Cell biologists who use inverted microscopes keep many of their cultures in 65 mm dishes. The stage carries vessels in a nest made for microplates, so a dish has nothing to sit in. They need a stage insert: a flat adapter that lies in the microplate nest, holds one dish and lets the objective look up at the cells from below. The same insert should also take a small rectangular Terasaki tray, one vessel at a time.

The nest supports the insert from below along its edges and is open in the middle. When the stage moves, the vessel must move with it. Users change vessels by hand, often with gloves on, and take hold of them low on their sides. They press on a vessel to check that it doesn't rock. Culture medium gets spilt, and the insert is wiped with mild detergent or 70% ethanol. It must throw little stray light into the image. About 1,000 are needed a year.

| Item | Target or limit |
|---|---|
| Footprint (ANSI/SLAS 1) | 127.76 x 85.48 mm, ±0.25; corner radius 1.6 to 4.8 mm |
| Nest | 128.3 to 128.6 x 86.1 to 86.4 mm |
| Dish | Round base, 65 mm across |
| Tray | 81.5 to 82 mm long, 56 mm wide, square corners |
| Height of insert above nest floor | 4 mm at most |
| Underside of either vessel above nest floor | 1.2 mm at most |
| Clear view under the dish | Circle of 50 mm or more |
| Clear view under the tray | 40 x 70 mm or more |
| Vessel's shift from the insert's centre, any direction | 0.75 mm at most |
| Height difference across a vessel | 0.3 mm at most |
| Finger pressing on a vessel | 10 N, no lasting bend |
| Mass | 100 g at most |

**Design reasoning**

**What the microscope asks for**

The hard limit is the 1.2 mm between the nest floor and the vessel. Whatever carries the vessel has to fit in that height, because every tenth there comes off the objective's working distance. The same thin material must take a 10 N finger. The vessels themselves weigh only about 0.2 N, so the finger is the load case.

The second problem is that two vessels of different shape share one place. The dish is wider than the tray (65 against 56 mm), and the tray is longer than the dish (82 against 65 mm).

**One plate, one level, two seats**

1. *One solid plate with the vessels sunk into it.* The smooth face rests on the nest floor, and the seats open upward in use. I draw it the other way up, with the seats opening at z = 0 and the smooth face at z = 3.5. The alternative is a thin sheet bonded under a thicker frame. That puts a glue line where medium and ethanol collect, and its thickness adds to the height error.

2. *Both seats at the same depth.* Stacking them, with the dish on one step and the tray on another, would separate them neatly. But a 0.6 mm ledge and a 0.6 mm step already use up the 1.2 mm limit, with nothing left for tolerances, and so low a step hardly holds a vessel. So the round seat and the rectangular pocket cross each other on one floor, and each keeps the parts of its wall that the other leaves.

3. *No clips or springs.* A clip would take out the play, but 0.75 mm of shift is allowed and a plain fit at nominal size stays inside that. Gravity holds the vessel down, and the dish is free to turn in its seat. When the stage moves, the walls take the vessel along once its play is used up. Whether it slides within that play is to be tested; if it does, the seats need a spring after all.

**A window that neither vessel falls through**

4. *A rectangle of 88 x 45.5 mm crossed by a 58 mm circle.* A plain rectangle 51 mm wide would give both views, but a tray pushed to one side would keep only 2.25 mm on the far ledge (28 − 0.25 − 25.5). Crossing the two shapes gives the dish its 58 mm and leaves straight ledges for the tray on both sides of the circle.

5. *The window is longer than the tray.* At 88 mm it runs past both ends of an 82 mm tray, so the view is clear over the tray's whole length. Only the four corners of the tray meet end stops.

**Ledges 1 mm thick**

6. *Thickness.* The worst place is at a corner relief of the tray pocket, where the ledge reaches 10.5 mm from the wall (33.25 − 22.75). Take 10 N at its free edge on a strip 10 mm wide, and ignore the help from the end wall: 10 x 10.5 / (10 x 1² / 6) = 63 MPa. Aluminium 6061-T6 yields at about 240 MPa. A 0.5 mm ledge would see four times the stress, 252 MPa, and has no margin left.

7. *Overlap.* A 65 mm dish pushed fully across the plate still lies 2.85 mm on the far ledge (32.5 − 0.25 − 29.4). The 29.4 is the opening's radius plus a 0.4 mm bevel on the arcs. A 63 mm base still has 0.85 mm there. A 62 mm base can slip off the middle of that ledge, so smaller dishes need another insert.

8. *Edges.* The window's edge on the smooth face is broken by only 0.2 mm. That leaves a land of 0.8 mm on the straight ledges and 0.4 mm on the bevelled arcs.

**Walls that hold a circle and a rectangle**

9. *Dish seat 65.5 mm, JS11.* Across the plate the dish can shift 0.25 mm from centre. Along the plate the pocket has cut the round wall away, and only the ends of the two remaining arcs stop the dish. There it can shift 0.5 mm, or about 0.6 mm with the seat at its upper limit.

10. *Tray pocket 82.4 x 56.5 mm.* The play is 0.5 mm across and 0.4 to 0.9 mm along, depending on the tray. A tray pushed to one side keeps 5 mm on the far straight ledge.

11. *Round corner reliefs, R5.* A milled corner of R3 would foul a square tray: the centred tray's corner lies 3.9 mm from the arc's centre. The reliefs bulge into the long walls. Each end stop is only 5.5 mm long, and a relief 10 mm wide in the end wall would remove it.

12. *Depth 2.5 mm, with a 0.5 mm lead-in at 45 degrees.* This leaves 2 mm of upright wall. The plate becomes 3.5 mm thick, under the 4 mm limit, and the vessel's sides are free above the lowest 2.5 mm. Whether gloved fingers get enough hold there isn't shown: it has to be tried with real vessels, and the frame needs finger notches if they don't. The lead-in lets the dish start 0.75 mm off centre across the plate.

**Material and skin**

13. *Aluminium 6061-T6, anodised matt black.* The plate holds about 20.7 cm³: 6,610 mm² x 3.5 mm, less 960 mm² x 2.5 mm for the seats. At 2.7 g/cm³ that is 56 g. In steel it would be 162 g, over the limit. Acetal is light enough, but its modulus is about 2.8 GPa. The strip in decision 6 would then sag 10 x 10.5³ / (3 x 2,800 x 0.83) = 1.7 mm, past the nest floor and toward the objective. The black film damps stray light and stands up to ethanol and mild detergent.

**Rests for the dish's rim**

14. *Two loose end rests, for the dish only.* The ledges carry the dish on two sides, and along the plate they end 23 mm from centre (√(32.5² − 22.75²)). On them alone, a finger further out would tip the dish into the window. So a rest lies across each end of the tray pocket, with its ears in the corner reliefs, and a lip 0.9 mm thick reaches under the dish's rim, level with the ledges. The lip keeps the 58 mm circle free.
   - The rest bears on the straight ledges from 26 to 41 mm from centre. Along the plate the lip starts at 29 mm in the middle and at 26 mm toward its sides, so the dish never presses short of the bearing faces and the rest doesn't tip.
   - With 10 N on its edge, the lip sees 10 x 3.95 / (10 x 0.9² / 6) = 29 MPa. The rest's body, 8 x 2.5 mm across the window without the lip's help, sees 10 x 45.5 / 4 / (8 x 2.5² / 6) = 14 MPa.
   - Its round wall stands 0.2 mm behind the seat's. A dish pushed 0.5 mm along the plate moves a centred rest back by 0.05 mm (32.5 + 0.5 − 32.95). The rest has 0.2 mm of play there, so the arcs in the plate still stop the dish.
   - Gravity holds the rests down. To take them out, the user lifts the insert and pushes them up from below. The two weigh 12 g.

**Making 1,000 a year**

Moulding or die casting would need a tool that this number doesn't repay, so the plate is milled.

- Stock: 4 mm rolled plate, which leaves 0.5 mm for skimming both faces. There are no bought parts.
- First set-up, on a vacuum plate: face the smooth side, cut the window and outline, break the edges. The tightest inside radius is 3 mm, so the finishing cutter must be under 6 mm.
- Second set-up: the piece lies on its smooth face against stop pins, again under vacuum. Face it to thickness, then cut both seats, the lead-in and the bevel, and break the outer edge on this side too. The ledges are supported while they are cut, no jaws squeeze the frame, and ledge height is measured from the face that will rest in the nest.
- End rests, two for each plate: they come from the same stock and are milled from below first. Then each lies on the faces that will rest on the ledges, while its round wall and the top of its lip are cut. The lip's height is measured from those faces, to ±0.02 mm. The film will raise it by 0.02 mm (0.01 on each face), so it is cut that much lower. A 3 mm cutter leaves R1.5 beside the ears, clear of the pocket's wall.
- Tumble, because a burr on a ledge would tilt the dish.
- Etch matt, anodise, dye black and seal. The film is about 0.02 mm thick and half of it grows outward, so the seat closes by about 0.02 mm. Sizes apply after anodising.

**From finished plate to microscope**

1. Check the smooth face for flatness, lying free, on a surface plate.
2. Try the insert in a reference nest with a gauge dish and a gauge tray. With the end rests in, press the dish all round its rim.
3. Clean it and pack it flat, with its two end rests.
4. The user lays it in the nest with the seats upward, puts both end rests in for a dish or leaves them out for a tray, then sets the vessel in it.

**Check against the brief**

| Target | Verdict |
|---|---|
| Footprint and nest | Met: 127.76 x 85.48 mm, within ±0.2 mm by ISO 2768-f, corners R3; at least 0.54 mm of play in the smallest nest at nominal size |
| 65 mm dish goes in | Met: 0.4 mm of play or more |
| Tray goes in | Met: 0.4 mm along for the longest tray and 0.5 mm across at nominal size; 0.25 and 0.35 mm with the pocket at its lower limits |
| Height, 4 mm | Met: 3.5 mm |
| Vessel above nest floor, 1.2 mm | Met: 1.0 mm, or 1.15 mm with ledge tolerance (0.05) and flatness (0.1) both against it; 1.17 mm if a rest's lip is 0.02 mm high as well |
| View under dish, 50 mm | Met: 58 mm, and 57 mm with the dish pushed over |
| View under tray, 40 x 70 mm | Met: 45.5 mm wide over the tray's full length, with the end rests out |
| Shift, 0.75 mm | About 0.5 mm for either vessel at nominal size. With the seat's size, its position and the outline all at their limits, the dish reaches about 0.75 mm, which leaves no margin: the seat needs a closer position tolerance than 0.2 mm before release. The tray reaches about 0.6 mm by the pocket's size alone, plus any error in the pocket's position. That position has no tolerance of its own yet and must get one, as only about 0.13 mm is left for it and the outline's error together. To be tested at inspection |
| Height difference, 0.3 mm | 0.22 mm by tolerances (ledges ±0.05, face 0.1, a rest's lip 0.02); to be tested at inspection |
| 10 N | No lasting bend: met, 63 MPa at the ledge. The frame sees less: carried at its two ends only and pressed on one side, 10 x 128 / 4 on one rail of 10 x 3.5 mm gives 16 MPa. Rocking: open. The end rests keep the dish from tipping into the window. With a lip 0.02 mm low and 0.012 mm of bending in the rest, a 10 N finger over it still lifts the far rim by about 0.2 mm (0.032 x 55.7 / 9.3). Whether users feel that is to be tested; if they do, the lip needs a closer height tolerance and the rest a stiffer section. The tray bears on the ledges at all four corners, so it can't tip; how far uneven ledges let it rock is also to be tested |
| Mass, 100 g | Met: 68 g with both end rests (56 + 12) |
| Stray light, wiping | To be tested |
| 1,000 a year | Suits milling; not costed |

Trade-offs, of which I accept all but the last:
- The dish has twice as much play along the plate as across it, and it can turn.
- The pocket fits this tray size only. Trays of 83.3 x 58 or 84 x 59 mm don't go in.
- Bleach and strong alkali attack the film, and the dye may fade in an autoclave.
- The end rests are loose. They fall out if the insert is turned over, can be lost, and have to come out for the tray and for wiping. A dish used without them can tip. This last point I can't accept yet: either the rests get a catch that keeps them with the plate, or the buyer agrees to loose pieces, which is still to be asked.

design.py (build123d, millimetres) builds the pieces and their assembly, and ends with product, the parts list, where each made piece names the folder of its shop programs. Its other words: bodies: what moves as one, the first standing still; order: each copy with the way it comes from, and how far; part_of: the larger machine; yearly: how many are made in a year; spec: the ratings, loads, sizes and flows of such a product; tolerances: datums, sizes and fits that matter, by piece.

FILE: design.py
"""Stage insert for a 65 mm culture dish on an inverted microscope.

It lies with its seats down (z = 0). In use it is turned over, and its smooth face rests on the stage.
"""
from build123d import *


# Outline: ANSI/SLAS 1 (SBS) microplate footprint
LENGTH = 127.76
WIDTH = 85.48
CORNER_R = 3
THICK = 3.5
EDGE_BREAK = 0.2

# Window for the objective: a rectangle crossed by a circle
WINDOW_L = 88
WINDOW_W = 45.5
WINDOW_R = 3
OPENING_D = 58

# Seats: a round one for the dish and a pocket for a tray, on one ledge
LEDGE = 1
LEDGE_BEVEL = 0.4  # leaves the ledge's edge thinner along the two arcs than along the straight sides
SEAT_DEPTH = THICK - LEDGE
SEAT_D = 65.5  # for a culture dish with a 65 mm base; bases under 63 need a holder of their own
POCKET_L = 82.4  # between the end stops, for a Terasaki tray 81.5 to 82 mm long
POCKET_W = 56.5  # for a Terasaki tray 56 mm wide; wider makes don't go in
RELIEF_R = 5  # round reliefs clear the tray's four corners
RELIEF_X = POCKET_L / 2 - RELIEF_R
RELIEF_SPAN = POCKET_W + 2 * RELIEF_R
LEAD_IN = 0.5  # round the mouth of both seats

# End rests: loose pieces in the tray pocket that carry the dish's rim over the window's ends
REST_GAP = 0.2  # to the pocket's reliefs and the window, and behind the dish seat's wall
REST_X = 33
REST_L = 14
REST_W = 52  # between the ears; narrower than the pocket, so the cutter's radius beside the ears stays clear
REST_LIP = 0.9  # under the dish; stays 0.1 short of the smooth face


def make_frame_plate():
    with BuildPart() as plate:
        with BuildSketch():
            RectangleRounded(LENGTH, WIDTH, CORNER_R)
        extrude(amount=THICK)
        chamfer(plate.edges().filter_by(Plane.XY), EDGE_BREAK)

        # Window
        with BuildSketch():
            RectangleRounded(WINDOW_L, WINDOW_W, WINDOW_R)
            Circle(OPENING_D / 2)
        extrude(amount=THICK, mode=Mode.SUBTRACT)
        smooth_face = plate.faces().sort_by(Axis.Z)[-1]
        chamfer(smooth_face.inner_wires()[0].edges(), EDGE_BREAK)

        # Tray pocket with its corner reliefs, and dish seat
        with BuildSketch():
            Rectangle(POCKET_L, POCKET_W)
            with Locations((-RELIEF_X, 0), (RELIEF_X, 0)):
                SlotOverall(RELIEF_SPAN, 2 * RELIEF_R, rotation=90)
            Circle(SEAT_D / 2)
        extrude(amount=SEAT_DEPTH, mode=Mode.SUBTRACT)
        seat_face = plate.faces().sort_by(Axis.Z)[0]
        chamfer(seat_face.inner_wires()[0].edges(), LEAD_IN)

        # Bevel on the ledge's arcs
        with BuildSketch(Plane.XY.offset(SEAT_DEPTH)):
            Circle(OPENING_D / 2 + LEDGE_BEVEL)
        extrude(amount=LEDGE_BEVEL, taper=45, mode=Mode.SUBTRACT)
    return plate.part


def make_end_rest():
    with BuildPart() as rest:
        # Body on the ledges, with an ear in each corner relief
        with BuildSketch():
            with Locations((REST_X, 0)):
                Rectangle(REST_L, REST_W)
            with Locations((RELIEF_X, 0)):
                SlotOverall(RELIEF_SPAN - 2 * REST_GAP, 2 * (RELIEF_R - REST_GAP), rotation=90)
            Circle(SEAT_D / 2 + REST_GAP, mode=Mode.SUBTRACT)
        extrude(amount=SEAT_DEPTH)
        mouth_face = rest.faces().sort_by(Axis.Z)[0]
        chamfer(mouth_face.edges(), LEAD_IN)

        # Lip in the window, under the dish's rim
        with BuildSketch(Plane.XY.offset(SEAT_DEPTH)):
            with Locations((REST_X, 0)):
                Rectangle(REST_L, WINDOW_W - 2 * REST_GAP)
            Circle(OPENING_D / 2, mode=Mode.SUBTRACT)
        extrude(amount=REST_LIP)
    return rest.part


if __name__ == "__main__":
    assembly = Compound(children=[
        Location((0, 0, 0)) * make_frame_plate(),  # Frame plate-1
        Location((0, 0, 0)) * make_end_rest(),  # End rest-1
        Location((0, 0, 0), (0, 0, 180)) * make_end_rest(),  # End rest-2
    ])

PLATE = "Frame plate-1"
RESTS = ["End rest-1", "End rest-2"]
GRAMS = 68
WEIGHT = 0.67  # N
VESSEL_WEIGHT = 0.2  # N, a dish or tray with its lid and medium
LIFT = 30
FLATNESS = 0.1  # of the smooth face, lying free
STORAGE_C = [-5, 40]
ON_EDGE = [0, -WIDTH / 2, THICK / 2]  # where the fingers pinch
ON_LEDGE = [0, (OPENING_D + SEAT_D) / 4, SEAT_DEPTH]
ON_TRAY_LEDGE = [RELIEF_X, (WINDOW_W + POCKET_W) / 4, SEAT_DEPTH]
ON_BORDER = [(LENGTH + WINDOW_L) / 4, 0, THICK]
ON_LIP = [(OPENING_D + SEAT_D) / 4, 0, SEAT_DEPTH]

product = {
    "name": "Inverted microscope stage insert for a 65 mm culture dish",
    "yearly": 1000,
    "part_of": "inverted microscope",
    "pieces": {"Frame plate": {"folder": "frame_plate", "material": "aluminium 6061-T6", "finish": "black anodised aluminium"},
               "End rest": {"folder": "end_rest", "material": "aluminium 6061-T6", "finish": "black anodised aluminium"}},
    "bodies": {"frame": [PLATE, *RESTS]},
    "order": [{"put": [PLATE]},
              {"put": [RESTS[0]], "from": [0, 0, -1], "travel": LIFT},  # through the pocket's mouth; in use this is from above
              {"put": [RESTS[1]], "from": [0, 0, -1], "travel": LIFT}],
    "tolerances": {"Frame plate": {
        "general": "ISO 2768-fH",
        "datums": [ON_BORDER, ON_EDGE, [LENGTH / 2, 0, THICK / 2]],
        "features": [{"at": ON_BORDER, "place": FLATNESS / 2, "flatness": FLATNESS},
                     {"at": [0, SEAT_D / 2, SEAT_DEPTH / 2], "size": "JS11", "position": 0.2},  # after anodising
                     {"at": ON_LEDGE, "place": 0.05},
                     {"at": [-LENGTH / 2, 0, THICK / 2], "place": 0.1}],
    }, "End rest": {
        "general": "ISO 2768-fH",
        "datums": [ON_TRAY_LEDGE, [POCKET_L / 2 - REST_GAP, 0, SEAT_DEPTH / 2], [REST_X - REST_L / 4, REST_W / 2, SEAT_DEPTH / 2]],
        "features": [{"at": ON_LIP, "place": 0.02}],  # level with the ledges, after anodising
    }},
    "spec": {
        "size": [LENGTH, WIDTH, THICK],
        "grams": GRAMS,
        "mates": [[PLATE, "SBS plate"]],  # its footprint only, with no flange
        "wetted": [PLATE, *RESTS],  # only by spills and wiping: the sample stays in its dish
        "meets": ["water", "ethanol"],
        "range_c": STORAGE_C,
        "celsius": STORAGE_C,
        "loads": [{"on": PLATE, "newtons": 10, "way": [0, 0, 1], "at": ON_LEDGE},  # a finger on the dish; in use this way is down
                  {"on": RESTS[0], "newtons": 10, "way": [0, 0, 1], "at": ON_LIP}],
        "acts": [
            {"act": "lift", "mate": "bench", "grip": PLATE, "at": ON_EDGE, "by": ["weight"],
             "curve": [[0, WEIGHT], [LIFT, WEIGHT]], "source": "worked"},
            {"act": "lower into the stage carrier", "mate": "SBS nest", "grip": PLATE, "at": ON_EDGE, "by": ["weight"],
             "curve": [[0, -WEIGHT], [THICK, -WEIGHT]], "source": "worked"},
            # The hand grips the dish or tray, and the stage holds the insert
            {"act": "set the dish in its seat", "mate": "65 mm dish", "hold": PLATE, "at": ON_LEDGE, "by": ["weight of the dish"],
             "curve": [[0, -VESSEL_WEIGHT], [SEAT_DEPTH, -VESSEL_WEIGHT]], "source": "worked"},
            {"act": "take the dish out", "mate": "65 mm dish", "hold": PLATE, "at": ON_LEDGE, "by": ["weight of the dish"],
             "curve": [[0, VESSEL_WEIGHT], [SEAT_DEPTH, VESSEL_WEIGHT]], "source": "worked"},
            # Both end rests are out while the tray is in
            {"act": "set the tray in its pocket", "mate": "Terasaki tray 82 x 56", "hold": PLATE, "at": ON_TRAY_LEDGE,
             "by": ["weight of the tray"], "curve": [[0, -VESSEL_WEIGHT], [SEAT_DEPTH, -VESSEL_WEIGHT]], "source": "worked"},
            {"act": "take the tray out", "mate": "Terasaki tray 82 x 56", "hold": PLATE, "at": ON_TRAY_LEDGE,
             "by": ["weight of the tray"], "curve": [[0, VESSEL_WEIGHT], [SEAT_DEPTH, VESSEL_WEIGHT]], "source": "worked"},
            {"act": "take out of the stage carrier", "mate": "SBS nest", "grip": PLATE, "at": ON_EDGE, "by": ["weight"],
             "curve": [[0, WEIGHT], [THICK, WEIGHT]], "source": "worked"},
        ],
    },
}
